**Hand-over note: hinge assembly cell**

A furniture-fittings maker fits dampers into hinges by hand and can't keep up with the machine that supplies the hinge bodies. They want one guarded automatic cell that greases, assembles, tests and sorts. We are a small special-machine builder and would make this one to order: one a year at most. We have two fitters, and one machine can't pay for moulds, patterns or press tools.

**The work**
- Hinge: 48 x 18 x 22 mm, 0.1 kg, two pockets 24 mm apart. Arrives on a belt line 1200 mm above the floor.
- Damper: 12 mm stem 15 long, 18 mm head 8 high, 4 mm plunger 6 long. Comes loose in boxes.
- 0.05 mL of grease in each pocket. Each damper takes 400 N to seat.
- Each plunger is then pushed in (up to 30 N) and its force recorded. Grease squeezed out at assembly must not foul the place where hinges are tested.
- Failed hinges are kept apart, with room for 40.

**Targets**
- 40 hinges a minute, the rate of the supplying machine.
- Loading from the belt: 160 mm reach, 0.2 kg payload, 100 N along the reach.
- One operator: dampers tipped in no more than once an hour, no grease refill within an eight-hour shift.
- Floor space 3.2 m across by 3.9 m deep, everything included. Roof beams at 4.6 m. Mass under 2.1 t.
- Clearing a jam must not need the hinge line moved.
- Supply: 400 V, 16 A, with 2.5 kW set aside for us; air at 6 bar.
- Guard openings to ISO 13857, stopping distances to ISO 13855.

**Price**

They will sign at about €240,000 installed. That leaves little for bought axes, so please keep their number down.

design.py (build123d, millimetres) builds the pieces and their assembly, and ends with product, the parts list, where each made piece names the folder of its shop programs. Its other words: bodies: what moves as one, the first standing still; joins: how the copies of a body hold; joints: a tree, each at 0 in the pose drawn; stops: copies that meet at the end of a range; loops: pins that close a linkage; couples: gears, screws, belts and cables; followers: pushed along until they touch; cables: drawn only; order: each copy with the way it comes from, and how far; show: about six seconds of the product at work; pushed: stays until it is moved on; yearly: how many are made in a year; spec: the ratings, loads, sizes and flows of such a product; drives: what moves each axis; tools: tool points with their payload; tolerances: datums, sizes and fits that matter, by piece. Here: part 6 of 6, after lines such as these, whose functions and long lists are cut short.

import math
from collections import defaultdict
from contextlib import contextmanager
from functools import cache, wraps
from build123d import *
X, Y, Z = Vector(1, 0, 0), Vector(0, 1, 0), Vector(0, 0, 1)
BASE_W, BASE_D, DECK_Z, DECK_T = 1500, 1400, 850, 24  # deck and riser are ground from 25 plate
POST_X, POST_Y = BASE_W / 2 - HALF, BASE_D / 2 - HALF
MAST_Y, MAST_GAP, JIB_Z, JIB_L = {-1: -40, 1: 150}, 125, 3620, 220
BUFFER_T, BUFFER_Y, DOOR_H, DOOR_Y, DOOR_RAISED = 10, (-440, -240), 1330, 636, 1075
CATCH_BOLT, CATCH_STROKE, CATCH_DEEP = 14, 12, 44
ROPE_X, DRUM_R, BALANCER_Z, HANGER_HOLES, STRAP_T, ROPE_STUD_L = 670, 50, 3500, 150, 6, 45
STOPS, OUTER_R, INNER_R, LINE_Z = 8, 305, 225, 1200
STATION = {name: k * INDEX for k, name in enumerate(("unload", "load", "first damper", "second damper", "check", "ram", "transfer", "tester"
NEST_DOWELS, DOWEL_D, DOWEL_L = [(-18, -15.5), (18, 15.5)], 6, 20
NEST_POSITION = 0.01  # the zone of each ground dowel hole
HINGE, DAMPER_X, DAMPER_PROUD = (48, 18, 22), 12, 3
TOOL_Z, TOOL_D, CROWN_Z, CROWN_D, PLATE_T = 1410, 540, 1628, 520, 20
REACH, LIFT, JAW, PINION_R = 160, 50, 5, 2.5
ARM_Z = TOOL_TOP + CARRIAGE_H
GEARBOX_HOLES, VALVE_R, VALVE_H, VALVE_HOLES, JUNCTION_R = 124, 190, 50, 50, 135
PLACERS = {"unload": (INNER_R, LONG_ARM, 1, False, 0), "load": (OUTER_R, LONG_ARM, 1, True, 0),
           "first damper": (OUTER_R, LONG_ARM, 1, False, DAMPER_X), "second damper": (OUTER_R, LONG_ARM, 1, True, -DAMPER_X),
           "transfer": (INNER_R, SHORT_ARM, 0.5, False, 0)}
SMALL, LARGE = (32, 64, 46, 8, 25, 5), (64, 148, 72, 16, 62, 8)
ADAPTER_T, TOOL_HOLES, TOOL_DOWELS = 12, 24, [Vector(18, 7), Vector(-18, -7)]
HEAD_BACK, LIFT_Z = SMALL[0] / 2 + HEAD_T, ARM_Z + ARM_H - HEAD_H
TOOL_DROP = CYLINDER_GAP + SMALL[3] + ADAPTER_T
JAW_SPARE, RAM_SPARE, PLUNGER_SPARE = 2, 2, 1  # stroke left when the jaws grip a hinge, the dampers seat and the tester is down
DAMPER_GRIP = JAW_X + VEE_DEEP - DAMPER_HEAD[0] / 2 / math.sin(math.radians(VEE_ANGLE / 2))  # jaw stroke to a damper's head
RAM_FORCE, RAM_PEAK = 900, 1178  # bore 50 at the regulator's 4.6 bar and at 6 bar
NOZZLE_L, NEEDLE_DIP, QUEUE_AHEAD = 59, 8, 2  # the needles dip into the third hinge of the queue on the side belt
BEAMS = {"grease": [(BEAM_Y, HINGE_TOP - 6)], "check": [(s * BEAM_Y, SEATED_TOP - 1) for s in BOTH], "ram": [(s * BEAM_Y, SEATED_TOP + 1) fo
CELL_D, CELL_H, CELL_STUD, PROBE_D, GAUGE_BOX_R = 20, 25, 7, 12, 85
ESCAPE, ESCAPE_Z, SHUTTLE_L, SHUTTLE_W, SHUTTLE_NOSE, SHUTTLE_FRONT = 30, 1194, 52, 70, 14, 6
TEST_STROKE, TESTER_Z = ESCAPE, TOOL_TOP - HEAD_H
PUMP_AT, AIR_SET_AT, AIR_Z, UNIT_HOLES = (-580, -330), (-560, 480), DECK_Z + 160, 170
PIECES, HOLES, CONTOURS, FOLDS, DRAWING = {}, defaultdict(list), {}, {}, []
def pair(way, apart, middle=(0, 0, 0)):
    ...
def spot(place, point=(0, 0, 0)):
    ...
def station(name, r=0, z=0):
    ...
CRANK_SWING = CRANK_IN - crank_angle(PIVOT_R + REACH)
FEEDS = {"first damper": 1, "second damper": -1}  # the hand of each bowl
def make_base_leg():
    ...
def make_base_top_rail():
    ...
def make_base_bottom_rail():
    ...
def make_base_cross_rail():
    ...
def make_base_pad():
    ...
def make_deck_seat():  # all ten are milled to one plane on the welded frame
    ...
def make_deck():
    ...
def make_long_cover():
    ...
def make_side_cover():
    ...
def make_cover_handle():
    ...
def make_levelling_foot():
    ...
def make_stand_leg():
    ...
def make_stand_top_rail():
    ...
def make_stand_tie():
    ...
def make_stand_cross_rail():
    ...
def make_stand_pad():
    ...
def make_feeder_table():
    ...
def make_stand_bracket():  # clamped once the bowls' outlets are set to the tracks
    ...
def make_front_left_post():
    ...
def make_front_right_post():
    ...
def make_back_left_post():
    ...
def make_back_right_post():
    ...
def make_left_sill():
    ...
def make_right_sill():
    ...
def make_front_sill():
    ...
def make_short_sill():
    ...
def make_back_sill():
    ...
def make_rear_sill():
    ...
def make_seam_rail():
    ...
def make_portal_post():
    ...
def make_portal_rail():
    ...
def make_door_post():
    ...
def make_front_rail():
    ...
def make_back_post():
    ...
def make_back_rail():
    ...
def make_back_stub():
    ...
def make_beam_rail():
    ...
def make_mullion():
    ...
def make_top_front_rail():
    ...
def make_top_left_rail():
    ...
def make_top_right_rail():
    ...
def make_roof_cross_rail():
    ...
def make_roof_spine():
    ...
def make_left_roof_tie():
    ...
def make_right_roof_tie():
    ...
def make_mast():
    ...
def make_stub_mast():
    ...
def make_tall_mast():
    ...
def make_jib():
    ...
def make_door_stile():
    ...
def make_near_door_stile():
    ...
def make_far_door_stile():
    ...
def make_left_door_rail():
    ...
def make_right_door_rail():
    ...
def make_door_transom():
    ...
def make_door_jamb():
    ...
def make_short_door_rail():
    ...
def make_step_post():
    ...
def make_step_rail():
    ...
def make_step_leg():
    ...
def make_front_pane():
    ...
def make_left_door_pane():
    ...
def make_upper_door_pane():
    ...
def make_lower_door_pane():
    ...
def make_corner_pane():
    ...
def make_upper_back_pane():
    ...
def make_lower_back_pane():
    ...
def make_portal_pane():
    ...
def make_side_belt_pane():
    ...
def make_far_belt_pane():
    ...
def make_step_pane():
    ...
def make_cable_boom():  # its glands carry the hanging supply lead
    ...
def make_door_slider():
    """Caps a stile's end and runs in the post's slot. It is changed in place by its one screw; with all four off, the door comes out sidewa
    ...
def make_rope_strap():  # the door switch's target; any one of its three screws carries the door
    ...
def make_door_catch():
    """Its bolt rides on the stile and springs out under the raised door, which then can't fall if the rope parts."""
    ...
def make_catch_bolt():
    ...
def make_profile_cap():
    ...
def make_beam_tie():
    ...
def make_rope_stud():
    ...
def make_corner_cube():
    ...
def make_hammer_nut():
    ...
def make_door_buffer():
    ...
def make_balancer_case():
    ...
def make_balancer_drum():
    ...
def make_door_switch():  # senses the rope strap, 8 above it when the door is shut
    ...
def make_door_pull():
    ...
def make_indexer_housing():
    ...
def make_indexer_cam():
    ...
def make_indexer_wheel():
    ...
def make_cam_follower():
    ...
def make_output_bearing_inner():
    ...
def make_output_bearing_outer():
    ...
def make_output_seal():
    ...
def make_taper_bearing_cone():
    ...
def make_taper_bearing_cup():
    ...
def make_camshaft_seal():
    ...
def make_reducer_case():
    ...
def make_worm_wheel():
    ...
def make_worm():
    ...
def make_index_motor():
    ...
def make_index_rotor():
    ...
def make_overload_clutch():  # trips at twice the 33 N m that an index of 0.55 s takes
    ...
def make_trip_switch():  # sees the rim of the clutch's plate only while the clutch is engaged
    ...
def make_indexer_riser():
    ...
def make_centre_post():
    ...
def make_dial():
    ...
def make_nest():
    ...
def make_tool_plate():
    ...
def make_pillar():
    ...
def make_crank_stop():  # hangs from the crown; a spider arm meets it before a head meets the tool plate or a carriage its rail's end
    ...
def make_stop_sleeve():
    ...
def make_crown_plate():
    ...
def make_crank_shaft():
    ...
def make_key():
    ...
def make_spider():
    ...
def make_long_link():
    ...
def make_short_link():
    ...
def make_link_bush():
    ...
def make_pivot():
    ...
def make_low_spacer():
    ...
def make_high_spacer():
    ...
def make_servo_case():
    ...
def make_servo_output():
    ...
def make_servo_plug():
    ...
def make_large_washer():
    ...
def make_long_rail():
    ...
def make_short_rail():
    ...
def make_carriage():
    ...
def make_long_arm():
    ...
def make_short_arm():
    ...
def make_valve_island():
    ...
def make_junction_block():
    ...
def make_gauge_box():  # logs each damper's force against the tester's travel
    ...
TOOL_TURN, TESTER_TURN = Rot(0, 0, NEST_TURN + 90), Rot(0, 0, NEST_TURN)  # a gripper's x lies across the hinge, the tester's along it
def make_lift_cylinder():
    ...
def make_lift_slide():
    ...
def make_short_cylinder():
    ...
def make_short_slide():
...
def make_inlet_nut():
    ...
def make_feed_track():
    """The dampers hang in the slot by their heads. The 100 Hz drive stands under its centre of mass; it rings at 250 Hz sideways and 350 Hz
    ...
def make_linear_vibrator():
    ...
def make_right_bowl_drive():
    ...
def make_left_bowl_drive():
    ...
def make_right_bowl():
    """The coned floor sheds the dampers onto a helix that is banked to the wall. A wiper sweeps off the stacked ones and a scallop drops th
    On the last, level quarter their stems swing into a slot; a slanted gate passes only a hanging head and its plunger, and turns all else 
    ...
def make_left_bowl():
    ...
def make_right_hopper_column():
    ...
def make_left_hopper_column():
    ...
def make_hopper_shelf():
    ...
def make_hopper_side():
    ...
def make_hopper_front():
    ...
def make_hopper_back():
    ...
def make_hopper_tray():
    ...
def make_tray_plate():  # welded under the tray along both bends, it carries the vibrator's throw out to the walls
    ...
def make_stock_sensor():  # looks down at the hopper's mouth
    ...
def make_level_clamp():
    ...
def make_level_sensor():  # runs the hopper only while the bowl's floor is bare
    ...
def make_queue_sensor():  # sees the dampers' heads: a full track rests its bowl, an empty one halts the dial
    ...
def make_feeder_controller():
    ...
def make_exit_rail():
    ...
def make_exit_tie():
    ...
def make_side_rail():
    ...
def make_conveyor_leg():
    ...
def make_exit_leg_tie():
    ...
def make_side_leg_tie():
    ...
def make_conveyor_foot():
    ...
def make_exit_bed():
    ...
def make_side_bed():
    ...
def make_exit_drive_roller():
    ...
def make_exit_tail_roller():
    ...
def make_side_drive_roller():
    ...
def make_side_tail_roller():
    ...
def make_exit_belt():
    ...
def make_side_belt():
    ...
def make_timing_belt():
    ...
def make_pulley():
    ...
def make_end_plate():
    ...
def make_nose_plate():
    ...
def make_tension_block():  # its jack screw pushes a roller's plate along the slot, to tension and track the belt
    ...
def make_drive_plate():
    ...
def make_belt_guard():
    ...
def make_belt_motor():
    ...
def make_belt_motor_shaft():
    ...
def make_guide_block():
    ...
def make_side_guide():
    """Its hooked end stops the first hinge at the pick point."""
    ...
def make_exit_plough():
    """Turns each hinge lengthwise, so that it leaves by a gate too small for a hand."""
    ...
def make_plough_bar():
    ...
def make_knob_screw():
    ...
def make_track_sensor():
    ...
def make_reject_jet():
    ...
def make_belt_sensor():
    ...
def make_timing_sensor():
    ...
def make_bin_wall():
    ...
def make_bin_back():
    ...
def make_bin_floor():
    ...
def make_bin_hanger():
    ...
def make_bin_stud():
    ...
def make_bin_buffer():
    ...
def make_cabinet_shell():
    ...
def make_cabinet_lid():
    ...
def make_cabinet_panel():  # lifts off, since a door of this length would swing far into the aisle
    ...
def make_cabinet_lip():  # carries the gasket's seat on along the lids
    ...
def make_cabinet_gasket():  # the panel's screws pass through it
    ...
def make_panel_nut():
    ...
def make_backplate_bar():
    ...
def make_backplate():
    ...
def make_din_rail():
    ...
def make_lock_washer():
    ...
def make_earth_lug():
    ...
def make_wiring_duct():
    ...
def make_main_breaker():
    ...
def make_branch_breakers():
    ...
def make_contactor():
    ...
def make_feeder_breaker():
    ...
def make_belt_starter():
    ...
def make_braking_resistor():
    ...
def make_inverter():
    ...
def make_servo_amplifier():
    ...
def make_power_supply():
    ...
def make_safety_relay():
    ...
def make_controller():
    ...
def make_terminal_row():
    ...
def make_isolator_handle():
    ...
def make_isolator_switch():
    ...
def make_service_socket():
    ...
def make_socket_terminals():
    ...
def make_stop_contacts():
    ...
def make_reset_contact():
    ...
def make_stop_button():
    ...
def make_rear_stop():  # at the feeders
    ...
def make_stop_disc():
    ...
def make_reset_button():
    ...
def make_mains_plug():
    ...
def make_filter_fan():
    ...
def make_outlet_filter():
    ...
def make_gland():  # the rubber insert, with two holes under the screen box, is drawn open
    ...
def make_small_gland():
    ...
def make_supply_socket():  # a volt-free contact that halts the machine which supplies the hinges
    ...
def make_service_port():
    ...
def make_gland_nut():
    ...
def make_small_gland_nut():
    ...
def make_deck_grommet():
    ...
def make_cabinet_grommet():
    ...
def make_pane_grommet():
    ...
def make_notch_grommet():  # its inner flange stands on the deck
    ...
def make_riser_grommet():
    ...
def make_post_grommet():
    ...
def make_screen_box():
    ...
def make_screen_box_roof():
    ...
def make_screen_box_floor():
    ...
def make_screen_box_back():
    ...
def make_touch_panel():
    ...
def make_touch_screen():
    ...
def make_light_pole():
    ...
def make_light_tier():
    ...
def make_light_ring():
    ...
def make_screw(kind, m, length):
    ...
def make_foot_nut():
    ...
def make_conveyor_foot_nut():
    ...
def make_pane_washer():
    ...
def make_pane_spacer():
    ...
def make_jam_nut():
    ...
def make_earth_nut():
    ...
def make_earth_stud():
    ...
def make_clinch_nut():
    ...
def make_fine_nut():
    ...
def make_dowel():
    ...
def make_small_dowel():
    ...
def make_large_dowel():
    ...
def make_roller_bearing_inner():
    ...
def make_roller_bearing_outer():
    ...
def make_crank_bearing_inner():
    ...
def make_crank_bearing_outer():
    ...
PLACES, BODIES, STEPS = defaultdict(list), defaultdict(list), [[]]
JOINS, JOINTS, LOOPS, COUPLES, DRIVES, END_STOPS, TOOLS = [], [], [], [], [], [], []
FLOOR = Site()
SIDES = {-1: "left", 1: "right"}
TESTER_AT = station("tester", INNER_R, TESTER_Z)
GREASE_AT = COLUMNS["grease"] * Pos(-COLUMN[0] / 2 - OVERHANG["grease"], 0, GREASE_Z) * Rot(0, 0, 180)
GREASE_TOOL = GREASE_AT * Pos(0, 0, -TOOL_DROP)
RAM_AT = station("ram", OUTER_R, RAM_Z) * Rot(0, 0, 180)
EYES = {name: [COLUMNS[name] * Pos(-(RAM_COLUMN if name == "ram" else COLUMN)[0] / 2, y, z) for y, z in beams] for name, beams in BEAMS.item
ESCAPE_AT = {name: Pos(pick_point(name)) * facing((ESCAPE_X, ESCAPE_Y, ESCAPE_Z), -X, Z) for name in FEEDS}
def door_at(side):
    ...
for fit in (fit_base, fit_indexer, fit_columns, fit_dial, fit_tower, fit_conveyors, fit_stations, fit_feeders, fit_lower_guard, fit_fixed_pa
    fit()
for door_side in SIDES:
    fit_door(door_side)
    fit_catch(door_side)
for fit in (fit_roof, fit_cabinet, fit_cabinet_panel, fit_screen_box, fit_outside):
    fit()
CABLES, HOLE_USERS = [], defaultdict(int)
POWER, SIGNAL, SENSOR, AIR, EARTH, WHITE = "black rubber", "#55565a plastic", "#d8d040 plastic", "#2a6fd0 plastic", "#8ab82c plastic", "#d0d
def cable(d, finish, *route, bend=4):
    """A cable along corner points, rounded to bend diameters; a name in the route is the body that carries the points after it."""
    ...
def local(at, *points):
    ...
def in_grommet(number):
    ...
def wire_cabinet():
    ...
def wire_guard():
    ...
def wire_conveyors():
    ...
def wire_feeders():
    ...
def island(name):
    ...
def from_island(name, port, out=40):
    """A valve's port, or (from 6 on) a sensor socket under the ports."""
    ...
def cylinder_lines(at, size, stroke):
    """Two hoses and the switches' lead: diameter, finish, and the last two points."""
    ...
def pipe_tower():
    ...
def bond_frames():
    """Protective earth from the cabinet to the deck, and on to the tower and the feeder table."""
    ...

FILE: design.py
def pipe_heads():
    for name, (r, *_) in PLACERS.items():
        head, loop = station(name, r, LIFT_Z), 200 if r == OUTER_R else 130
        tool = head * Pos(0, 0, -TOOL_DROP) * TOOL_TURN
        for port, (d, finish, end) in zip((0, 1, 6), cylinder_lines(head, SMALL, LIFT)):
            start = from_island(name, port, loop)
            cable(d, finish, *start, f"{name} reach", (start[1].X, start[1].Y, end[0].Z + 10), *end, bend=10)
        for port, at in zip((2, 3), TOOL_PORTS):
            start, knee = from_island(name, port, loop + 10), spot(tool, at + X * (8 * port + 6))
            cable(4, (AIR, POWER)[port - 2], *start, f"{name} reach", (start[1].X, start[1].Y, ARM_Z + 40), (knee.X, knee.Y, LIFT_Z + 40), f"{name} lift", knee, spot(tool, at), bend=10)
    for name, at, size, stroke in (("ram", RAM_AT, LARGE, LIFT), ("tester", TESTER_AT, SMALL, TEST_STROKE)):
        for port, (d, finish, end) in zip((0, 1, 6), cylinder_lines(at, size, stroke)):
            cable(d, finish, *from_island(name, port, 55), *end, bend=8)
    for name, neighbour in zip(FEEDS, ("second damper", "check")):
        for port, (d, finish, end) in zip((4, 5, 8), cylinder_lines(ESCAPE_AT[name], SMALL, ESCAPE)):
            cable(d, finish, *from_island(neighbour, port), end[0] + Z * 220, *end, bend=8)
    for port, (d, finish, end) in zip((4, 5, 8), cylinder_lines(GREASE_AT, SMALL, LIFT)):
        cable(d, finish, *from_island("load", port), spot(island("load"), (150, -100, -5 * port)), end[0] + Z * 60, *end, bend=8)
    cable(4, AIR, *from_island("unload", 4, 45), *local(island("unload"), (110, 20, 20), (170, 170, 0)),
          "nozzle", *local(GREASE_TOOL, TOOL_PORTS[0] + X * 45, TOOL_PORTS[0]), bend=8)
    down, up = in_grommet(0), in_grommet(3)
    cable(6, SIGNAL, *local(Pos(*PUMP_AT, DECK_Z), (60, 0, 470), (120, 0, 470)), down + Z * 960, down + Z * 724, up + Z * 724, up + Z * 1240,  # grease
          "nozzle", *local(GREASE_TOOL, TOOL_PORTS[1] + X * 80, TOOL_PORTS[1]), bend=8)
    box = Vector(GAUGE_BOX_R + 25 - INNER_R, 0, TOOL_Z - TESTER_Z - 20)
    for cell in (spot(TESTER_TURN, p) for p in pair(X, TOOL_HOLES, Z * (-TOOL_DROP - 10))):
        start = cell - X * (CELL_D / 2)
        cable(3, SIGNAL, "tester", *local(TESTER_AT, start, (-60, cell.Y, cell.Z)), "base", *local(TESTER_AT, box + Vector(40, cell.Y), box + Y * cell.Y), bend=8)
    cable(3, SIGNAL, *local(TESTER_AT, (-6, 36, 50), (-50, 36, 50), box + Vector(30, 22), box + Y * 22))  # position transmitter
    cable(5, SIGNAL, *local(TESTER_AT, box - Y * 22, box + Vector(30, -22), (-45, -41, box.Z), (-14, -41, box.Z), (-14, -41, 122), (-40, 0, 122), (JUNCTION_R + 25 - INNER_R, 0, 122)), bend=3)  # bus
    for name, source, ports in (("grease", "load", (7,)), ("check", "check", (6, 7)), ("ram", "ram", (8, 7))):
        for eye, port, (y, z) in zip(EYES[name], ports, BEAMS[name]):
            wide = 0 if name == "grease" else math.copysign(85, y)
            cable(4, SIGNAL, *from_island(source, port), *local(eye, (0, wide, 1583 - z), (110, wide, 1500 - z), (110, 0), (78, 0)))


for lay in (wire_cabinet, wire_guard, wire_conveyors, wire_feeders, pipe_tower, bond_frames, pipe_heads):
    lay()
for door_side, door_name in SIDES.items():  # balancer ropes
    cable(3, "#8c4048 plastic", (door_side * ROPE_X, MAST_Y[door_side], BALANCER_Z), f"{door_name} door",
          spot(door_at(door_side), (door_side * (ROPE_X - POST_X), MAST_Y[door_side], DOOR_H + ROPE_STUD_L)))


def lifts(down):
    return {f"{name} lift": LIFT * down for name in PLACERS}


def jaws(*shut):
    return {f"{name} jaw": (DAMPER_GRIP if name in FEEDS else JAW - JAW_SPARE) * (name in shut) for name in PLACERS}


PICKERS = [name for name in PLACERS if name != "unload"]
OUT, IN = ({"crank": CRANK_SWING * out, **{f"{name} escapement": ESCAPE * out for name in FEEDS}} for out in (1, 0))
PICK = {**lifts(1), "ram": LIFT - RAM_SPARE, "tester": TEST_STROKE}
PLACE = {**lifts(1), "nozzle": LIFT}
RISE = {**lifts(0), "ram": 0, "tester": 0, "nozzle": 0}
# At full rate it takes 1.38 s, 43 hinges a minute: index 0.55, four lifts of 0.12, two grips of 0.05, draw in 0.25.
CYCLE = [({"right catch": CATCH_STROKE}, 0.2), ({"right door": -DOOR_RAISED}, 0.8), (OUT, 0.5), (PICK, 0.3), (jaws(*PICKERS), 0.2), (RISE, 0.3), (IN, 0.5), (PLACE, 0.3),
         (jaws("unload"), 0.2), (RISE, 0.3), ({"camshaft": 360, **OUT}, 1.2), (PICK, 0.3), (jaws(), 0.2), (RISE, 0.3), (IN, 0.5), ({"right door": 0}, 0.8), ({"right catch": 0}, 0.2)]
# The side belt runs only while the arms travel. It stands for each pick, so that the queue doesn't push the first hinge.
SIDE_BELT = [-60 * sum("crank" in move for move, _ in CYCLE[:k + 1]) for k in range(len(CYCLE))]

if __name__ == "__main__":
    assembly = Compound(children=[
        *[at * make_base_leg() for at in PLACES["Base leg"]],  # Base leg
        *[at * make_base_bottom_rail() for at in PLACES["Base bottom rail"]],  # Base bottom rail
        *[at * make_base_cross_rail() for at in PLACES["Base cross rail"]],  # Base cross rail
        *[at * make_base_top_rail() for at in PLACES["Base top rail"]],  # Base top rail
        *[at * make_base_pad() for at in PLACES["Base pad"]],  # Base pad
        *[at * make_deck_seat() for at in PLACES["Deck seat"]],  # Deck seat
        *[at * make_foot_nut() for at in PLACES["Foot nut"]],  # Foot nut
        *[at * make_levelling_foot() for at in PLACES["Levelling foot"]],  # Levelling foot
        *[at * make_deck() for at in PLACES["Deck"]],  # Deck
        *[at * make_deck_grommet() for at in PLACES["Deck grommet"]],  # Deck grommet
        *[at * make_lock_washer() for at in PLACES["Lock washer"]],  # Lock washer
        *[at * make_earth_lug() for at in PLACES["Earth lug"]],  # Earth lug
        *[at * make_large_dowel() for at in PLACES["Large dowel"]],  # Large dowel
        *[at * make_centre_post() for at in PLACES["Centre post"]],  # Centre post
        *[at * make_indexer_riser() for at in PLACES["Indexer riser"]],  # Indexer riser
        *[at * make_riser_grommet() for at in PLACES["Riser grommet"]],  # Riser grommet
        *[at * make_indexer_housing() for at in PLACES["Indexer housing"]],  # Indexer housing
        *[at * make_indexer_wheel() for at in PLACES["Indexer wheel"]],  # Indexer wheel
        *[at * make_indexer_cam() for at in PLACES["Indexer cam"]],  # Indexer cam
        *[at * make_output_seal() for at in PLACES["Output seal"]],  # Output seal
        *[at * make_output_bearing_inner() for at in PLACES["Output bearing inner"]],  # Output bearing inner
        *[at * make_output_bearing_outer() for at in PLACES["Output bearing outer"]],  # Output bearing outer
        *[at * make_cam_follower() for at in PLACES["Cam follower"]],  # Cam follower
        *[at * make_taper_bearing_cone() for at in PLACES["Taper bearing cone"]],  # Taper bearing cone
        *[at * make_taper_bearing_cup() for at in PLACES["Taper bearing cup"]],  # Taper bearing cup
        *[at * make_camshaft_seal() for at in PLACES["Camshaft seal"]],  # Camshaft seal
        *[at * make_column_foot() for at in PLACES["Column foot"]],  # Column foot
        *[at * make_escapement_column() for at in PLACES["Escapement column"]],  # Escapement column
        *[at * make_short_cylinder() for at in PLACES["Short cylinder"]],  # Short cylinder
        *[at * make_short_slide() for at in PLACES["Short slide"]],  # Short slide
        *[at * make_shuttle() for at in PLACES["Shuttle"]],  # Shuttle
        *[at * make_keeper() for at in PLACES["Keeper"]],  # Keeper
        *[at * make_seat_sensor() for at in PLACES["Seat sensor"]],  # Seat sensor
        *[at * make_reducer_case() for at in PLACES["Reducer case"]],  # Reducer case
        *[at * make_worm_wheel() for at in PLACES["Worm wheel"]],  # Worm wheel
        *[at * make_worm() for at in PLACES["Worm"]],  # Worm
        *[at * make_index_motor() for at in PLACES["Index motor"]],  # Index motor
        *[at * make_index_rotor() for at in PLACES["Index rotor"]],  # Index rotor
        *[at * make_check_column() for at in PLACES["Check column"]],  # Check column
        *[at * make_ram_column() for at in PLACES["Ram column"]],  # Ram column
        *[at * make_conveyor_column() for at in PLACES["Conveyor column"]],  # Conveyor column
        *[at * make_track_column() for at in PLACES["Track column"]],  # Track column
        *[at * make_anvil() for at in PLACES["Anvil"]],  # Anvil
        *[at * make_overload_clutch() for at in PLACES["Overload clutch"]],  # Overload clutch
        *[at * make_trip_switch() for at in PLACES["Trip switch"]],  # Trip switch
        *[at * make_dial() for at in PLACES["Dial"]],  # Dial
        *[at * make_dowel() for at in PLACES["Dowel"]],  # Dowel
        *[at * make_nest() for at in PLACES["Nest"]],  # Nest
        *[at * make_post_grommet() for at in PLACES["Post grommet"]],  # Post grommet
        *[at * make_tool_plate() for at in PLACES["Tool plate"]],  # Tool plate
        *[at * make_pillar() for at in PLACES["Pillar"]],  # Pillar
        *[at * make_large_washer() for at in PLACES["Large washer"]],  # Large washer
        *[at * make_junction_block() for at in PLACES["Junction block"]],  # Junction block
        *[at * make_gauge_box() for at in PLACES["Gauge box"]],  # Gauge box
        *[at * make_small_dowel() for at in PLACES["Small dowel"]],  # Small dowel
        *[at * make_head_plate() for at in PLACES["Head plate"]],  # Head plate
        *[at * make_tester_cylinder() for at in PLACES["Tester cylinder"]],  # Tester cylinder
        *[at * make_tester_slide() for at in PLACES["Tester slide"]],  # Tester slide
        *[at * make_tester_adapter() for at in PLACES["Tester adapter"]],  # Tester adapter
        *[at * make_load_cell() for at in PLACES["Load cell"]],  # Load cell
        *[at * make_probe() for at in PLACES["Probe"]],  # Probe
        *[at * make_long_rail() for at in PLACES["Long rail"]],  # Long rail
        *[at * make_carriage() for at in PLACES["Carriage"]],  # Carriage
        *[at * make_long_arm() for at in PLACES["Long arm"]],  # Long arm
        *[at * make_head_shim() for at in PLACES["Head shim"]],  # Head shim
        *[at * make_lift_cylinder() for at in PLACES["Lift cylinder"]],  # Lift cylinder
        *[at * make_lift_slide() for at in PLACES["Lift slide"]],  # Lift slide
        *[at * make_tool_adapter() for at in PLACES["Tool adapter"]],  # Tool adapter
        *[at * make_gripper() for at in PLACES["Gripper"]],  # Gripper
        *[at * make_gripper_pinion() for at in PLACES["Gripper pinion"]],  # Gripper pinion
        *[at * make_gripper_jaw() for at in PLACES["Gripper jaw"]],  # Gripper jaw
        *[at * make_hinge_finger() for at in PLACES["Hinge finger"]],  # Hinge finger
        *[at * make_low_spacer() for at in PLACES["Low spacer"]],  # Low spacer
        *[at * make_high_spacer() for at in PLACES["High spacer"]],  # High spacer
        *[at * make_mirrored_damper_finger() for at in PLACES["Mirrored damper finger"]],  # Mirrored damper finger
        *[at * make_damper_finger() for at in PLACES["Damper finger"]],  # Damper finger
        *[at * make_short_rail() for at in PLACES["Short rail"]],  # Short rail
        *[at * make_short_arm() for at in PLACES["Short arm"]],  # Short arm
        *[at * make_spider() for at in PLACES["Spider"]],  # Spider
        *[at * make_long_link() for at in PLACES["Long link"]],  # Long link
        *[at * make_link_bush() for at in PLACES["Link bush"]],  # Link bush
        *[at * make_pivot() for at in PLACES["Pivot"]],  # Pivot
        *[at * make_short_link() for at in PLACES["Short link"]],  # Short link
        *[at * make_crown_plate() for at in PLACES["Crown plate"]],  # Crown plate
        *[at * make_crank_bearing_inner() for at in PLACES["Crank bearing inner"]],  # Crank bearing inner
        *[at * make_crank_bearing_outer() for at in PLACES["Crank bearing outer"]],  # Crank bearing outer
        *[at * make_crank_shaft() for at in PLACES["Crank shaft"]],  # Crank shaft
        *[at * make_valve_island() for at in PLACES["Valve island"]],  # Valve island
        *[at * make_crank_stop() for at in PLACES["Crank stop"]],  # Crank stop
        *[at * make_stop_sleeve() for at in PLACES["Stop sleeve"]],  # Stop sleeve
        *[at * make_key() for at in PLACES["Key"]],  # Key
        *[at * make_servo_case() for at in PLACES["Servo case"]],  # Servo case
        *[at * make_servo_output() for at in PLACES["Servo output"]],  # Servo output
        *[at * make_servo_plug() for at in PLACES["Servo plug"]],  # Servo plug
        *[at * make_exit_rail() for at in PLACES["Exit rail"]],  # Exit rail
        *[at * make_exit_tie() for at in PLACES["Exit tie"]],  # Exit tie
        *[at * make_hammer_nut() for at in PLACES["Hammer nut"]],  # Hammer nut
        *[at * make_exit_bed() for at in PLACES["Exit bed"]],  # Exit bed
        *[at * make_end_plate() for at in PLACES["End plate"]],  # End plate
        *[at * make_exit_tail_roller() for at in PLACES["Exit tail roller"]],  # Exit tail roller
        *[at * make_roller_bearing_inner() for at in PLACES["Roller bearing inner"]],  # Roller bearing inner
        *[at * make_roller_bearing_outer() for at in PLACES["Roller bearing outer"]],  # Roller bearing outer
        *[at * make_nose_plate() for at in PLACES["Nose plate"]],  # Nose plate
        *[at * make_exit_drive_roller() for at in PLACES["Exit drive roller"]],  # Exit drive roller
        *[at * make_exit_belt() for at in PLACES["Exit belt"]],  # Exit belt
        *[at * make_drive_plate() for at in PLACES["Drive plate"]],  # Drive plate
        *[at * make_tension_block() for at in PLACES["Tension block"]],  # Tension block
        *[at * make_jam_nut() for at in PLACES["Jam nut"]],  # Jam nut
        *[at * make_belt_motor() for at in PLACES["Belt motor"]],  # Belt motor
        *[at * make_belt_motor_shaft() for at in PLACES["Belt motor shaft"]],  # Belt motor shaft
        *[at * make_pulley() for at in PLACES["Pulley"]],  # Pulley
        *[at * make_timing_belt() for at in PLACES["Timing belt"]],  # Timing belt
        *[at * make_belt_guard() for at in PLACES["Belt guard"]],  # Belt guard
        *[at * make_conveyor_leg() for at in PLACES["Conveyor leg"]],  # Conveyor leg
        *[at * make_profile_cap() for at in PLACES["Profile cap"]],  # Profile cap
        *[at * make_conveyor_foot_nut() for at in PLACES["Conveyor foot nut"]],  # Conveyor foot nut
        *[at * make_conveyor_foot() for at in PLACES["Conveyor foot"]],  # Conveyor foot
        *[at * make_exit_leg_tie() for at in PLACES["Exit leg tie"]],  # Exit leg tie
        *[at * make_timing_sensor() for at in PLACES["Timing sensor"]],  # Timing sensor
        *[at * make_reject_jet() for at in PLACES["Reject jet"]],  # Reject jet
        *[at * make_belt_sensor() for at in PLACES["Belt sensor"]],  # Belt sensor
        *[at * make_plough_bar() for at in PLACES["Plough bar"]],  # Plough bar
        *[at * make_exit_plough() for at in PLACES["Exit plough"]],  # Exit plough
        *[at * make_side_rail() for at in PLACES["Side rail"]],  # Side rail
        *[at * make_side_bed() for at in PLACES["Side bed"]],  # Side bed
        *[at * make_side_tail_roller() for at in PLACES["Side tail roller"]],  # Side tail roller
        *[at * make_side_drive_roller() for at in PLACES["Side drive roller"]],  # Side drive roller
        *[at * make_side_belt() for at in PLACES["Side belt"]],  # Side belt
        *[at * make_side_leg_tie() for at in PLACES["Side leg tie"]],  # Side leg tie
        *[at * make_guide_block() for at in PLACES["Guide block"]],  # Guide block
        *[at * make_track_sensor() for at in PLACES["Track sensor"]],  # Track sensor
        *[at * make_side_guide() for at in PLACES["Side guide"]],  # Side guide
        *[at * make_knob_screw() for at in PLACES["Knob screw"]],  # Knob screw
        *[at * make_grease_column() for at in PLACES["Grease column"]],  # Grease column
        *[at * make_grease_outrigger() for at in PLACES["Grease outrigger"]],  # Grease outrigger
        *[at * make_valve_adapter() for at in PLACES["Valve adapter"]],  # Valve adapter
        *[at * make_grease_valve() for at in PLACES["Grease valve"]],  # Grease valve
        *[at * make_ram_outrigger() for at in PLACES["Ram outrigger"]],  # Ram outrigger
        *[at * make_ram_cylinder() for at in PLACES["Ram cylinder"]],  # Ram cylinder
        *[at * make_ram_slide() for at in PLACES["Ram slide"]],  # Ram slide
        *[at * make_punch() for at in PLACES["Punch"]],  # Punch
        *[at * make_part_sensor() for at in PLACES["Part sensor"]],  # Part sensor
        *[at * make_fine_nut() for at in PLACES["Fine nut"]],  # Fine nut
        *[at * make_ram_regulator() for at in PLACES["Ram regulator"]],  # Ram regulator
        *[at * make_grease_pump() for at in PLACES["Grease pump"]],  # Grease pump
        *[at * make_air_set() for at in PLACES["Air set"]],  # Air set
        *[at * make_stand_leg() for at in PLACES["Stand leg"]],  # Stand leg
        *[at * make_stand_tie() for at in PLACES["Stand tie"]],  # Stand tie
        *[at * make_stand_cross_rail() for at in PLACES["Stand cross rail"]],  # Stand cross rail

        *[at * make_stand_top_rail() for at in PLACES["Stand top rail"]],  # Stand top rail
        *[at * make_stand_pad() for at in PLACES["Stand pad"]],  # Stand pad
        *[at * make_feeder_table() for at in PLACES["Feeder table"]],  # Feeder table
        *[at * make_rear_stop() for at in PLACES["Rear stop"]],  # Rear stop
        *[at * make_track_shim() for at in PLACES["Track shim"]],  # Track shim
        *[at * make_linear_vibrator() for at in PLACES["Linear vibrator"]],  # Linear vibrator
        *[at * make_feed_track() for at in PLACES["Feed track"]],  # Feed track
        *[at * make_right_bowl_drive() for at in PLACES["Right bowl drive"]],  # Right bowl drive
        *[at * make_right_bowl() for at in PLACES["Right bowl"]],  # Right bowl
        *[at * make_left_bowl_drive() for at in PLACES["Left bowl drive"]],  # Left bowl drive
        *[at * make_left_bowl() for at in PLACES["Left bowl"]],  # Left bowl
        *[at * make_right_hopper_column() for at in PLACES["Right hopper column"]],  # Right hopper column
        *[at * make_hopper_shelf() for at in PLACES["Hopper shelf"]],  # Hopper shelf
        *[at * make_tray_plate() for at in PLACES["Tray plate"]],  # Tray plate
        *[at * make_hopper_tray() for at in PLACES["Hopper tray"]],  # Hopper tray
        *[at * make_hopper_back() for at in PLACES["Hopper back"]],  # Hopper back
        *[at * make_hopper_side() for at in PLACES["Hopper side"]],  # Hopper side
        *[at * make_hopper_front() for at in PLACES["Hopper front"]],  # Hopper front
        *[at * make_stock_sensor() for at in PLACES["Stock sensor"]],  # Stock sensor
        *[at * make_level_clamp() for at in PLACES["Level clamp"]],  # Level clamp
        *[at * make_level_sensor() for at in PLACES["Level sensor"]],  # Level sensor
        *[at * make_left_hopper_column() for at in PLACES["Left hopper column"]],  # Left hopper column
        *[at * make_left_sill() for at in PLACES["Left sill"]],  # Left sill
        *[at * make_right_sill() for at in PLACES["Right sill"]],  # Right sill
        *[at * make_door_post() for at in PLACES["Door post"]],  # Door post
        *[at * make_front_sill() for at in PLACES["Front sill"]],  # Front sill
        *[at * make_portal_post() for at in PLACES["Portal post"]],  # Portal post
        *[at * make_short_sill() for at in PLACES["Short sill"]],  # Short sill
        *[at * make_back_sill() for at in PLACES["Back sill"]],  # Back sill
        *[at * make_back_post() for at in PLACES["Back post"]],  # Back post
        *[at * make_feeder_controller() for at in PLACES["Feeder controller"]],  # Feeder controller
        *[at * make_portal_rail() for at in PLACES["Portal rail"]],  # Portal rail
        *[at * make_front_right_post() for at in PLACES["Front right post"]],  # Front right post
        *[at * make_back_right_post() for at in PLACES["Back right post"]],  # Back right post
        *[at * make_back_left_post() for at in PLACES["Back left post"]],  # Back left post
        *[at * make_front_left_post() for at in PLACES["Front left post"]],  # Front left post
        *[at * make_rear_sill() for at in PLACES["Rear sill"]],  # Rear sill
        *[at * make_seam_rail() for at in PLACES["Seam rail"]],  # Seam rail
        *[at * make_queue_sensor() for at in PLACES["Queue sensor"]],  # Queue sensor
        *[at * make_front_pane() for at in PLACES["Front pane"]],  # Front pane
        *[at * make_front_rail() for at in PLACES["Front rail"]],  # Front rail
        *[at * make_mullion() for at in PLACES["Mullion"]],  # Mullion
        *[at * make_back_rail() for at in PLACES["Back rail"]],  # Back rail
        *[at * make_back_stub() for at in PLACES["Back stub"]],  # Back stub
        *[at * make_beam_rail() for at in PLACES["Beam rail"]],  # Beam rail
        *[at * make_door_switch() for at in PLACES["Door switch"]],  # Door switch
        *[at * make_portal_pane() for at in PLACES["Portal pane"]],  # Portal pane
        *[at * make_pane_washer() for at in PLACES["Pane washer"]],  # Pane washer
        *[at * make_pane_spacer() for at in PLACES["Pane spacer"]],  # Pane spacer
        *[at * make_side_belt_pane() for at in PLACES["Side belt pane"]],  # Side belt pane
        *[at * make_far_belt_pane() for at in PLACES["Far belt pane"]],  # Far belt pane
        *[at * make_lower_back_pane() for at in PLACES["Lower back pane"]],  # Lower back pane
        *[at * make_notch_grommet() for at in PLACES["Notch grommet"]],  # Notch grommet
        *[at * make_upper_back_pane() for at in PLACES["Upper back pane"]],  # Upper back pane
        *[at * make_pane_grommet() for at in PLACES["Pane grommet"]],  # Pane grommet
        *[at * make_air_inlet() for at in PLACES["Air inlet"]],  # Air inlet
        *[at * make_inlet_nut() for at in PLACES["Inlet nut"]],  # Inlet nut
        *[at * make_corner_pane() for at in PLACES["Corner pane"]],  # Corner pane
        *[at * make_door_buffer() for at in PLACES["Door buffer"]],  # Door buffer
        *[at * make_left_door_rail() for at in PLACES["Left door rail"]],  # Left door rail
        *[at * make_left_door_pane() for at in PLACES["Left door pane"]],  # Left door pane
        *[at * make_door_stile() for at in PLACES["Door stile"]],  # Door stile
        *[at * make_door_slider() for at in PLACES["Door slider"]],  # Door slider
        *[at * make_rope_strap() for at in PLACES["Rope strap"]],  # Rope strap
        *[at * make_rope_stud() for at in PLACES["Rope stud"]],  # Rope stud
        *[at * make_door_pull() for at in PLACES["Door pull"]],  # Door pull
        *[at * make_door_catch() for at in PLACES["Door catch"]],  # Door catch
        *[at * make_catch_bolt() for at in PLACES["Catch bolt"]],  # Catch bolt
        *[at * make_step_rail() for at in PLACES["Step rail"]],  # Step rail
        *[at * make_step_leg() for at in PLACES["Step leg"]],  # Step leg
        *[at * make_step_post() for at in PLACES["Step post"]],  # Step post
        *[at * make_door_transom() for at in PLACES["Door transom"]],  # Door transom
        *[at * make_door_jamb() for at in PLACES["Door jamb"]],  # Door jamb
        *[at * make_short_door_rail() for at in PLACES["Short door rail"]],  # Short door rail
        *[at * make_lower_door_pane() for at in PLACES["Lower door pane"]],  # Lower door pane
        *[at * make_upper_door_pane() for at in PLACES["Upper door pane"]],  # Upper door pane
        *[at * make_right_door_rail() for at in PLACES["Right door rail"]],  # Right door rail
        *[at * make_near_door_stile() for at in PLACES["Near door stile"]],  # Near door stile
        *[at * make_far_door_stile() for at in PLACES["Far door stile"]],  # Far door stile
        *[at * make_step_pane() for at in PLACES["Step pane"]],  # Step pane
        *[at * make_roof_spine() for at in PLACES["Roof spine"]],  # Roof spine
        *[at * make_left_roof_tie() for at in PLACES["Left roof tie"]],  # Left roof tie
        *[at * make_right_roof_tie() for at in PLACES["Right roof tie"]],  # Right roof tie
        *[at * make_top_front_rail() for at in PLACES["Top front rail"]],  # Top front rail
        *[at * make_roof_cross_rail() for at in PLACES["Roof cross rail"]],  # Roof cross rail
        *[at * make_top_left_rail() for at in PLACES["Top left rail"]],  # Top left rail
        *[at * make_top_right_rail() for at in PLACES["Top right rail"]],  # Top right rail
        *[at * make_corner_cube() for at in PLACES["Corner cube"]],  # Corner cube
        *[at * make_mast() for at in PLACES["Mast"]],  # Mast
        *[at * make_jib() for at in PLACES["Jib"]],  # Jib
        *[at * make_stub_mast() for at in PLACES["Stub mast"]],  # Stub mast
        *[at * make_balancer_case() for at in PLACES["Balancer case"]],  # Balancer case
        *[at * make_balancer_drum() for at in PLACES["Balancer drum"]],  # Balancer drum
        *[at * make_tall_mast() for at in PLACES["Tall mast"]],  # Tall mast
        *[at * make_cable_boom() for at in PLACES["Cable boom"]],  # Cable boom
        *[at * make_gland() for at in PLACES["Gland"]],  # Gland
        *[at * make_gland_nut() for at in PLACES["Gland nut"]],  # Gland nut
        *[at * make_cabinet_shell() for at in PLACES["Cabinet shell"]],  # Cabinet shell
        *[at * make_clinch_nut() for at in PLACES["Clinch nut"]],  # Clinch nut
        *[at * make_backplate_bar() for at in PLACES["Backplate bar"]],  # Backplate bar
        *[at * make_cabinet_lid() for at in PLACES["Cabinet lid"]],  # Cabinet lid
        *[at * make_cabinet_lip() for at in PLACES["Cabinet lip"]],  # Cabinet lip
        *[at * make_cabinet_grommet() for at in PLACES["Cabinet grommet"]],  # Cabinet grommet
        *[at * make_backplate() for at in PLACES["Backplate"]],  # Backplate
        *[at * make_din_rail() for at in PLACES["Din rail"]],  # Din rail
        *[at * make_wiring_duct() for at in PLACES["Wiring duct"]],  # Wiring duct
        *[at * make_main_breaker() for at in PLACES["Main breaker"]],  # Main breaker
        *[at * make_branch_breakers() for at in PLACES["Branch breakers"]],  # Branch breakers
        *[at * make_contactor() for at in PLACES["Contactor"]],  # Contactor
        *[at * make_inverter() for at in PLACES["Inverter"]],  # Inverter
        *[at * make_servo_amplifier() for at in PLACES["Servo amplifier"]],  # Servo amplifier
        *[at * make_power_supply() for at in PLACES["Power supply"]],  # Power supply
        *[at * make_safety_relay() for at in PLACES["Safety relay"]],  # Safety relay
        *[at * make_controller() for at in PLACES["Controller"]],  # Controller
        *[at * make_terminal_row() for at in PLACES["Terminal row"]],  # Terminal row
        *[at * make_feeder_breaker() for at in PLACES["Feeder breaker"]],  # Feeder breaker
        *[at * make_braking_resistor() for at in PLACES["Braking resistor"]],  # Braking resistor
        *[at * make_belt_starter() for at in PLACES["Belt starter"]],  # Belt starter
        *[at * make_isolator_handle() for at in PLACES["Isolator handle"]],  # Isolator handle
        *[at * make_isolator_switch() for at in PLACES["Isolator switch"]],  # Isolator switch
        *[at * make_service_socket() for at in PLACES["Service socket"]],  # Service socket
        *[at * make_socket_terminals() for at in PLACES["Socket terminals"]],  # Socket terminals
        *[at * make_filter_fan() for at in PLACES["Filter fan"]],  # Filter fan
        *[at * make_outlet_filter() for at in PLACES["Outlet filter"]],  # Outlet filter
        *[at * make_supply_socket() for at in PLACES["Supply socket"]],  # Supply socket
        *[at * make_small_gland_nut() for at in PLACES["Small gland nut"]],  # Small gland nut
        *[at * make_cabinet_panel() for at in PLACES["Cabinet panel"]],  # Cabinet panel
        *[at * make_earth_stud() for at in PLACES["Earth stud"]],  # Earth stud
        *[at * make_earth_nut() for at in PLACES["Earth nut"]],  # Earth nut
        *[at * make_cabinet_gasket() for at in PLACES["Cabinet gasket"]],  # Cabinet gasket
        *[at * make_panel_nut() for at in PLACES["Panel nut"]],  # Panel nut
        *[at * make_screen_box() for at in PLACES["Screen box"]],  # Screen box
        *[at * make_screen_box_floor() for at in PLACES["Screen box floor"]],  # Screen box floor
        *[at * make_screen_box_roof() for at in PLACES["Screen box roof"]],  # Screen box roof
        *[at * make_service_port() for at in PLACES["Service port"]],  # Service port
        *[at * make_touch_panel() for at in PLACES["Touch panel"]],  # Touch panel
        *[at * make_touch_screen() for at in PLACES["Touch screen"]],  # Touch screen
        *[at * make_stop_disc() for at in PLACES["Stop disc"]],  # Stop disc
        *[at * make_stop_button() for at in PLACES["Stop button"]],  # Stop button
        *[at * make_stop_contacts() for at in PLACES["Stop contacts"]],  # Stop contacts
        *[at * make_reset_button() for at in PLACES["Reset button"]],  # Reset button
        *[at * make_reset_contact() for at in PLACES["Reset contact"]],  # Reset contact
        *[at * make_small_gland() for at in PLACES["Small gland"]],  # Small gland
        *[at * make_screen_box_back() for at in PLACES["Screen box back"]],  # Screen box back
        *[at * make_light_pole() for at in PLACES["Light pole"]],  # Light pole
        *[at * make_light_tier() for at in PLACES["Light tier"]],  # Light tier
        *[at * make_light_ring() for at in PLACES["Light ring"]],  # Light ring
        *[at * make_beam_tie() for at in PLACES["Beam tie"]],  # Beam tie
        *[at * make_long_cover() for at in PLACES["Long cover"]],  # Long cover
        *[at * make_stand_bracket() for at in PLACES["Stand bracket"]],  # Stand bracket
        *[at * make_mains_plug() for at in PLACES["Mains plug"]],  # Mains plug
        *[at * make_side_cover() for at in PLACES["Side cover"]],  # Side cover
        *[at * make_cover_handle() for at in PLACES["Cover handle"]],  # Cover handle
        *[at * make_bin_stud() for at in PLACES["Bin stud"]],  # Bin stud
        *[at * make_bin_back() for at in PLACES["Bin back"]],  # Bin back
        *[at * make_bin_wall() for at in PLACES["Bin wall"]],  # Bin wall
        *[at * make_bin_hanger() for at in PLACES["Bin hanger"]],  # Bin hanger
        *[at * make_bin_floor() for at in PLACES["Bin floor"]],  # Bin floor
        *[at * make_bin_buffer() for at in PLACES["Bin buffer"]],  # Bin buffer
        *[at * make_screw("Button", 4, 8) for at in PLACES["Button screw M4x8"]],  # Button screw M4x8
        *[at * make_screw("Button", 4, 10) for at in PLACES["Button screw M4x10"]],  # Button screw M4x10
        *[at * make_screw("Button", 4, 12) for at in PLACES["Button screw M4x12"]],  # Button screw M4x12
        *[at * make_screw("Button", 5, 10) for at in PLACES["Button screw M5x10"]],  # Button screw M5x10
        *[at * make_screw("Button", 5, 16) for at in PLACES["Button screw M5x16"]],  # Button screw M5x16
        *[at * make_screw("Button", 6, 12) for at in PLACES["Button screw M6x12"]],  # Button screw M6x12
        *[at * make_screw("Button", 6, 16) for at in PLACES["Button screw M6x16"]],  # Button screw M6x16
        *[at * make_screw("Button", 6, 20) for at in PLACES["Button screw M6x20"]],  # Button screw M6x20
        *[at * make_screw("Button", 6, 25) for at in PLACES["Button screw M6x25"]],  # Button screw M6x25
        *[at * make_screw("Button", 8, 20) for at in PLACES["Button screw M8x20"]],  # Button screw M8x20
        *[at * make_screw("Button", 8, 25) for at in PLACES["Button screw M8x25"]],  # Button screw M8x25
        *[at * make_screw("Button", 8, 45) for at in PLACES["Button screw M8x45"]],  # Button screw M8x45
        *[at * make_screw("Button", 8, 60) for at in PLACES["Button screw M8x60"]],  # Button screw M8x60
        *[at * make_screw("Button", 8, 80) for at in PLACES["Button screw M8x80"]],  # Button screw M8x80
        *[at * make_screw("Cap", 3, 12) for at in PLACES["Cap screw M3x12"]],  # Cap screw M3x12
        *[at * make_screw("Cap", 3, 20) for at in PLACES["Cap screw M3x20"]],  # Cap screw M3x20
        *[at * make_screw("Cap", 4, 16) for at in PLACES["Cap screw M4x16"]],  # Cap screw M4x16
        *[at * make_screw("Cap", 5, 12) for at in PLACES["Cap screw M5x12"]],  # Cap screw M5x12
        *[at * make_screw("Cap", 5, 14) for at in PLACES["Cap screw M5x14"]],  # Cap screw M5x14
        *[at * make_screw("Cap", 5, 20) for at in PLACES["Cap screw M5x20"]],  # Cap screw M5x20
        *[at * make_screw("Cap", 5, 25) for at in PLACES["Cap screw M5x25"]],  # Cap screw M5x25
        *[at * make_screw("Cap", 5, 35) for at in PLACES["Cap screw M5x35"]],  # Cap screw M5x35
        *[at * make_screw("Cap", 5, 40) for at in PLACES["Cap screw M5x40"]],  # Cap screw M5x40
        *[at * make_screw("Cap", 5, 55) for at in PLACES["Cap screw M5x55"]],  # Cap screw M5x55
        *[at * make_screw("Cap", 5, 60) for at in PLACES["Cap screw M5x60"]],  # Cap screw M5x60
        *[at * make_screw("Cap", 6, 16) for at in PLACES["Cap screw M6x16"]],  # Cap screw M6x16
        *[at * make_screw("Cap", 6, 20) for at in PLACES["Cap screw M6x20"]],  # Cap screw M6x20
        *[at * make_screw("Cap", 6, 25) for at in PLACES["Cap screw M6x25"]],  # Cap screw M6x25
        *[at * make_screw("Cap", 6, 30) for at in PLACES["Cap screw M6x30"]],  # Cap screw M6x30
        *[at * make_screw("Cap", 6, 35) for at in PLACES["Cap screw M6x35"]],  # Cap screw M6x35
        *[at * make_screw("Cap", 6, 40) for at in PLACES["Cap screw M6x40"]],  # Cap screw M6x40
        *[at * make_screw("Cap", 6, 50) for at in PLACES["Cap screw M6x50"]],  # Cap screw M6x50
        *[at * make_screw("Cap", 6, 65) for at in PLACES["Cap screw M6x65"]],  # Cap screw M6x65
        *[at * make_screw("Cap", 8, 20) for at in PLACES["Cap screw M8x20"]],  # Cap screw M8x20
        *[at * make_screw("Cap", 8, 25) for at in PLACES["Cap screw M8x25"]],  # Cap screw M8x25
        *[at * make_screw("Cap", 8, 30) for at in PLACES["Cap screw M8x30"]],  # Cap screw M8x30
        *[at * make_screw("Cap", 8, 35) for at in PLACES["Cap screw M8x35"]],  # Cap screw M8x35
        *[at * make_screw("Cap", 8, 50) for at in PLACES["Cap screw M8x50"]],  # Cap screw M8x50
        *[at * make_screw("Cap", 8, 60) for at in PLACES["Cap screw M8x60"]],  # Cap screw M8x60
        *[at * make_screw("Cap", 8, 70) for at in PLACES["Cap screw M8x70"]],  # Cap screw M8x70
        *[at * make_screw("Cap", 8, 80) for at in PLACES["Cap screw M8x80"]],  # Cap screw M8x80
        *[at * make_screw("Cap", 10, 25) for at in PLACES["Cap screw M10x25"]],  # Cap screw M10x25
        *[at * make_screw("Cap", 10, 30) for at in PLACES["Cap screw M10x30"]],  # Cap screw M10x30
        *[at * make_screw("Cap", 12, 40) for at in PLACES["Cap screw M12x40"]],  # Cap screw M12x40
        *[at * make_screw("Hex", 6, 16) for at in PLACES["Hex screw M6x16"]],  # Hex screw M6x16
        *[at * make_screw("Hex", 6, 25) for at in PLACES["Hex screw M6x25"]],  # Hex screw M6x25
        *[at * make_screw("Set", 4, 6) for at in PLACES["Set screw M4x6"]],  # Set screw M4x6
        *[at * make_screw("Sunk", 6, 16) for at in PLACES["Sunk screw M6x16"]],  # Sunk screw M6x16
        *[at * make_screw("Sunk", 8, 20) for at in PLACES["Sunk screw M8x20"]],  # Sunk screw M8x20
        *[at * make_screw("Sunk", 8, 25) for at in PLACES["Sunk screw M8x25"]],  # Sunk screw M8x25
        *[at * make_screw("Sunk", 8, 35) for at in PLACES["Sunk screw M8x35"]],  # Sunk screw M8x35
        *[at * make_screw("Sunk", 8, 40) for at in PLACES["Sunk screw M8x40"]],  # Sunk screw M8x40
    ])

product = {
    "name": "Hinge assembly cell",
    "yearly": 1,

    "pieces": PIECES,
    "bodies": BODIES,
    "joins": JOINS,
    "joints": JOINTS,
    "stops": END_STOPS,
    "loops": LOOPS,
    "couples": COUPLES,
    "followers": [{"joint": "dial", "between": ["Indexer wheel-1", "Indexer cam-1"], "pushed": True}],
    "drives": DRIVES,
    "tools": TOOLS,
    # Each pair is set true, screwed down and reamed for its dowels as one; the holes of the piece that lifts off them are then opened to H7.
    # The hardened nests must fit any place on the dial, so their dowel holes are held to position instead.
    "tolerances": {"together": [["Deck", "Indexer riser"], *[[carrier, "Head plate"] for carrier in ("Long arm", "Short arm", "Tool plate")]],
                   "Nest": {"features": [{"at": (x, y, DOWEL_L / 4), "position": NEST_POSITION} for x, y in NEST_DOWELS]}},
    # 400 V 16 A: plug, black lead over the boom and roof, terminals, isolator 25 A, main breaker C16, branch breakers.
    # Earth: a screw of its own on backplate and shell, cabinet panel, deck, tower and feeder table; a core in each mains lead.
    # 400 V 10 A, behind both contactors: inverter (1.5 A, with its braking resistor) to the index motor and its brake by the 10 mm lead; and at 230 V
    #   on L1 the servo amplifier (8 A peak) to the crank's motor, brake and absolute encoder by the hybrid lead up the centre post; it trips at 45 N m, which the carriages bear;
    #   by the C6 feeder breaker, on L2 the feeder controller to two bowl and four linear vibrators (4.2 A), on L3 a starter with overload trip to each belt motor (0.3 A).
    # 230 V 6 A, always on: 24 V supply; service socket on its own breaker with earth leakage trip.
    # 24 V 10 A from that supply, by fuse terminals: PLC, safety relay, fan, touch panel (white leads: supply and Ethernet), stack light,
    #   dump valve, reject valve; by the grey conduit and the junction block to the eight valve islands and their bus.
    # Inputs: cylinder switches and part sensors on the islands; both load cells and the tester's travel on the gauge box, which is on the same bus;
    #   dwell and clutch switches (one lead), air pressure and grease level (one lead), timing, counting and track sensors on the PLC, which halts the hinges' supply by the supply socket at a queue of 14.
    #   On the feeder controller, which reports to the PLC by its bus lead: level sensors that run the hoppers, queue sensors that run the bowls, seat and low-stock sensors.
    # Stop circuit: both stop buttons, reset and both door switches on the safety relay. At once it takes the torque off the inverter and drops both contactors,
    #   so the index brake closes, and the dump valve. The dial stands in 0.14 s; a hand needs 0.23 s from the door (ISO 13855).
    #   The servo gets a quick stop and brakes the crank short of its end stops; the delayed contacts then take its torque off, and its brake closes (stop category 1).
    # Air 6 bar: inlet at the back, air set, then grease pump, reject jet and, up the centre post, the islands.
    #   A valve of the tester's island switches the yellow hose, which feeds the ram's island through its regulator: 900 N at 4.6 bar, for two dampers of 400 N.
    "cables": CABLES,
    "order": STEPS[0],
    "show": [{"move": {**move, "exit belt": 120 * (k + 1), "side belt": SIDE_BELT[k]}, "seconds": seconds} for k, (move, seconds) in enumerate(CYCLE)],
    "spec": {"grams": 1815000, "volts": 400, "watts": 2500,
             "work": [{"drive": "crank", "by": "motor", "out": "load reach", "travel": REACH, "newtons": 100, "rated": 28000}],
             "loads": [{"on": f"Nest-{list(STATION).index('ram') + 1}", "newtons": RAM_PEAK, "way": -Z}],
             "flows": [{"of": "grease", "bar": 60, "in": spot(GREASE_TOOL, TOOL_PORTS[1] - X), "out": spot(GREASE_TOOL, (0, DAMPER_X, 1 - NOZZLE_L)), "bore": 1.2}]},
}
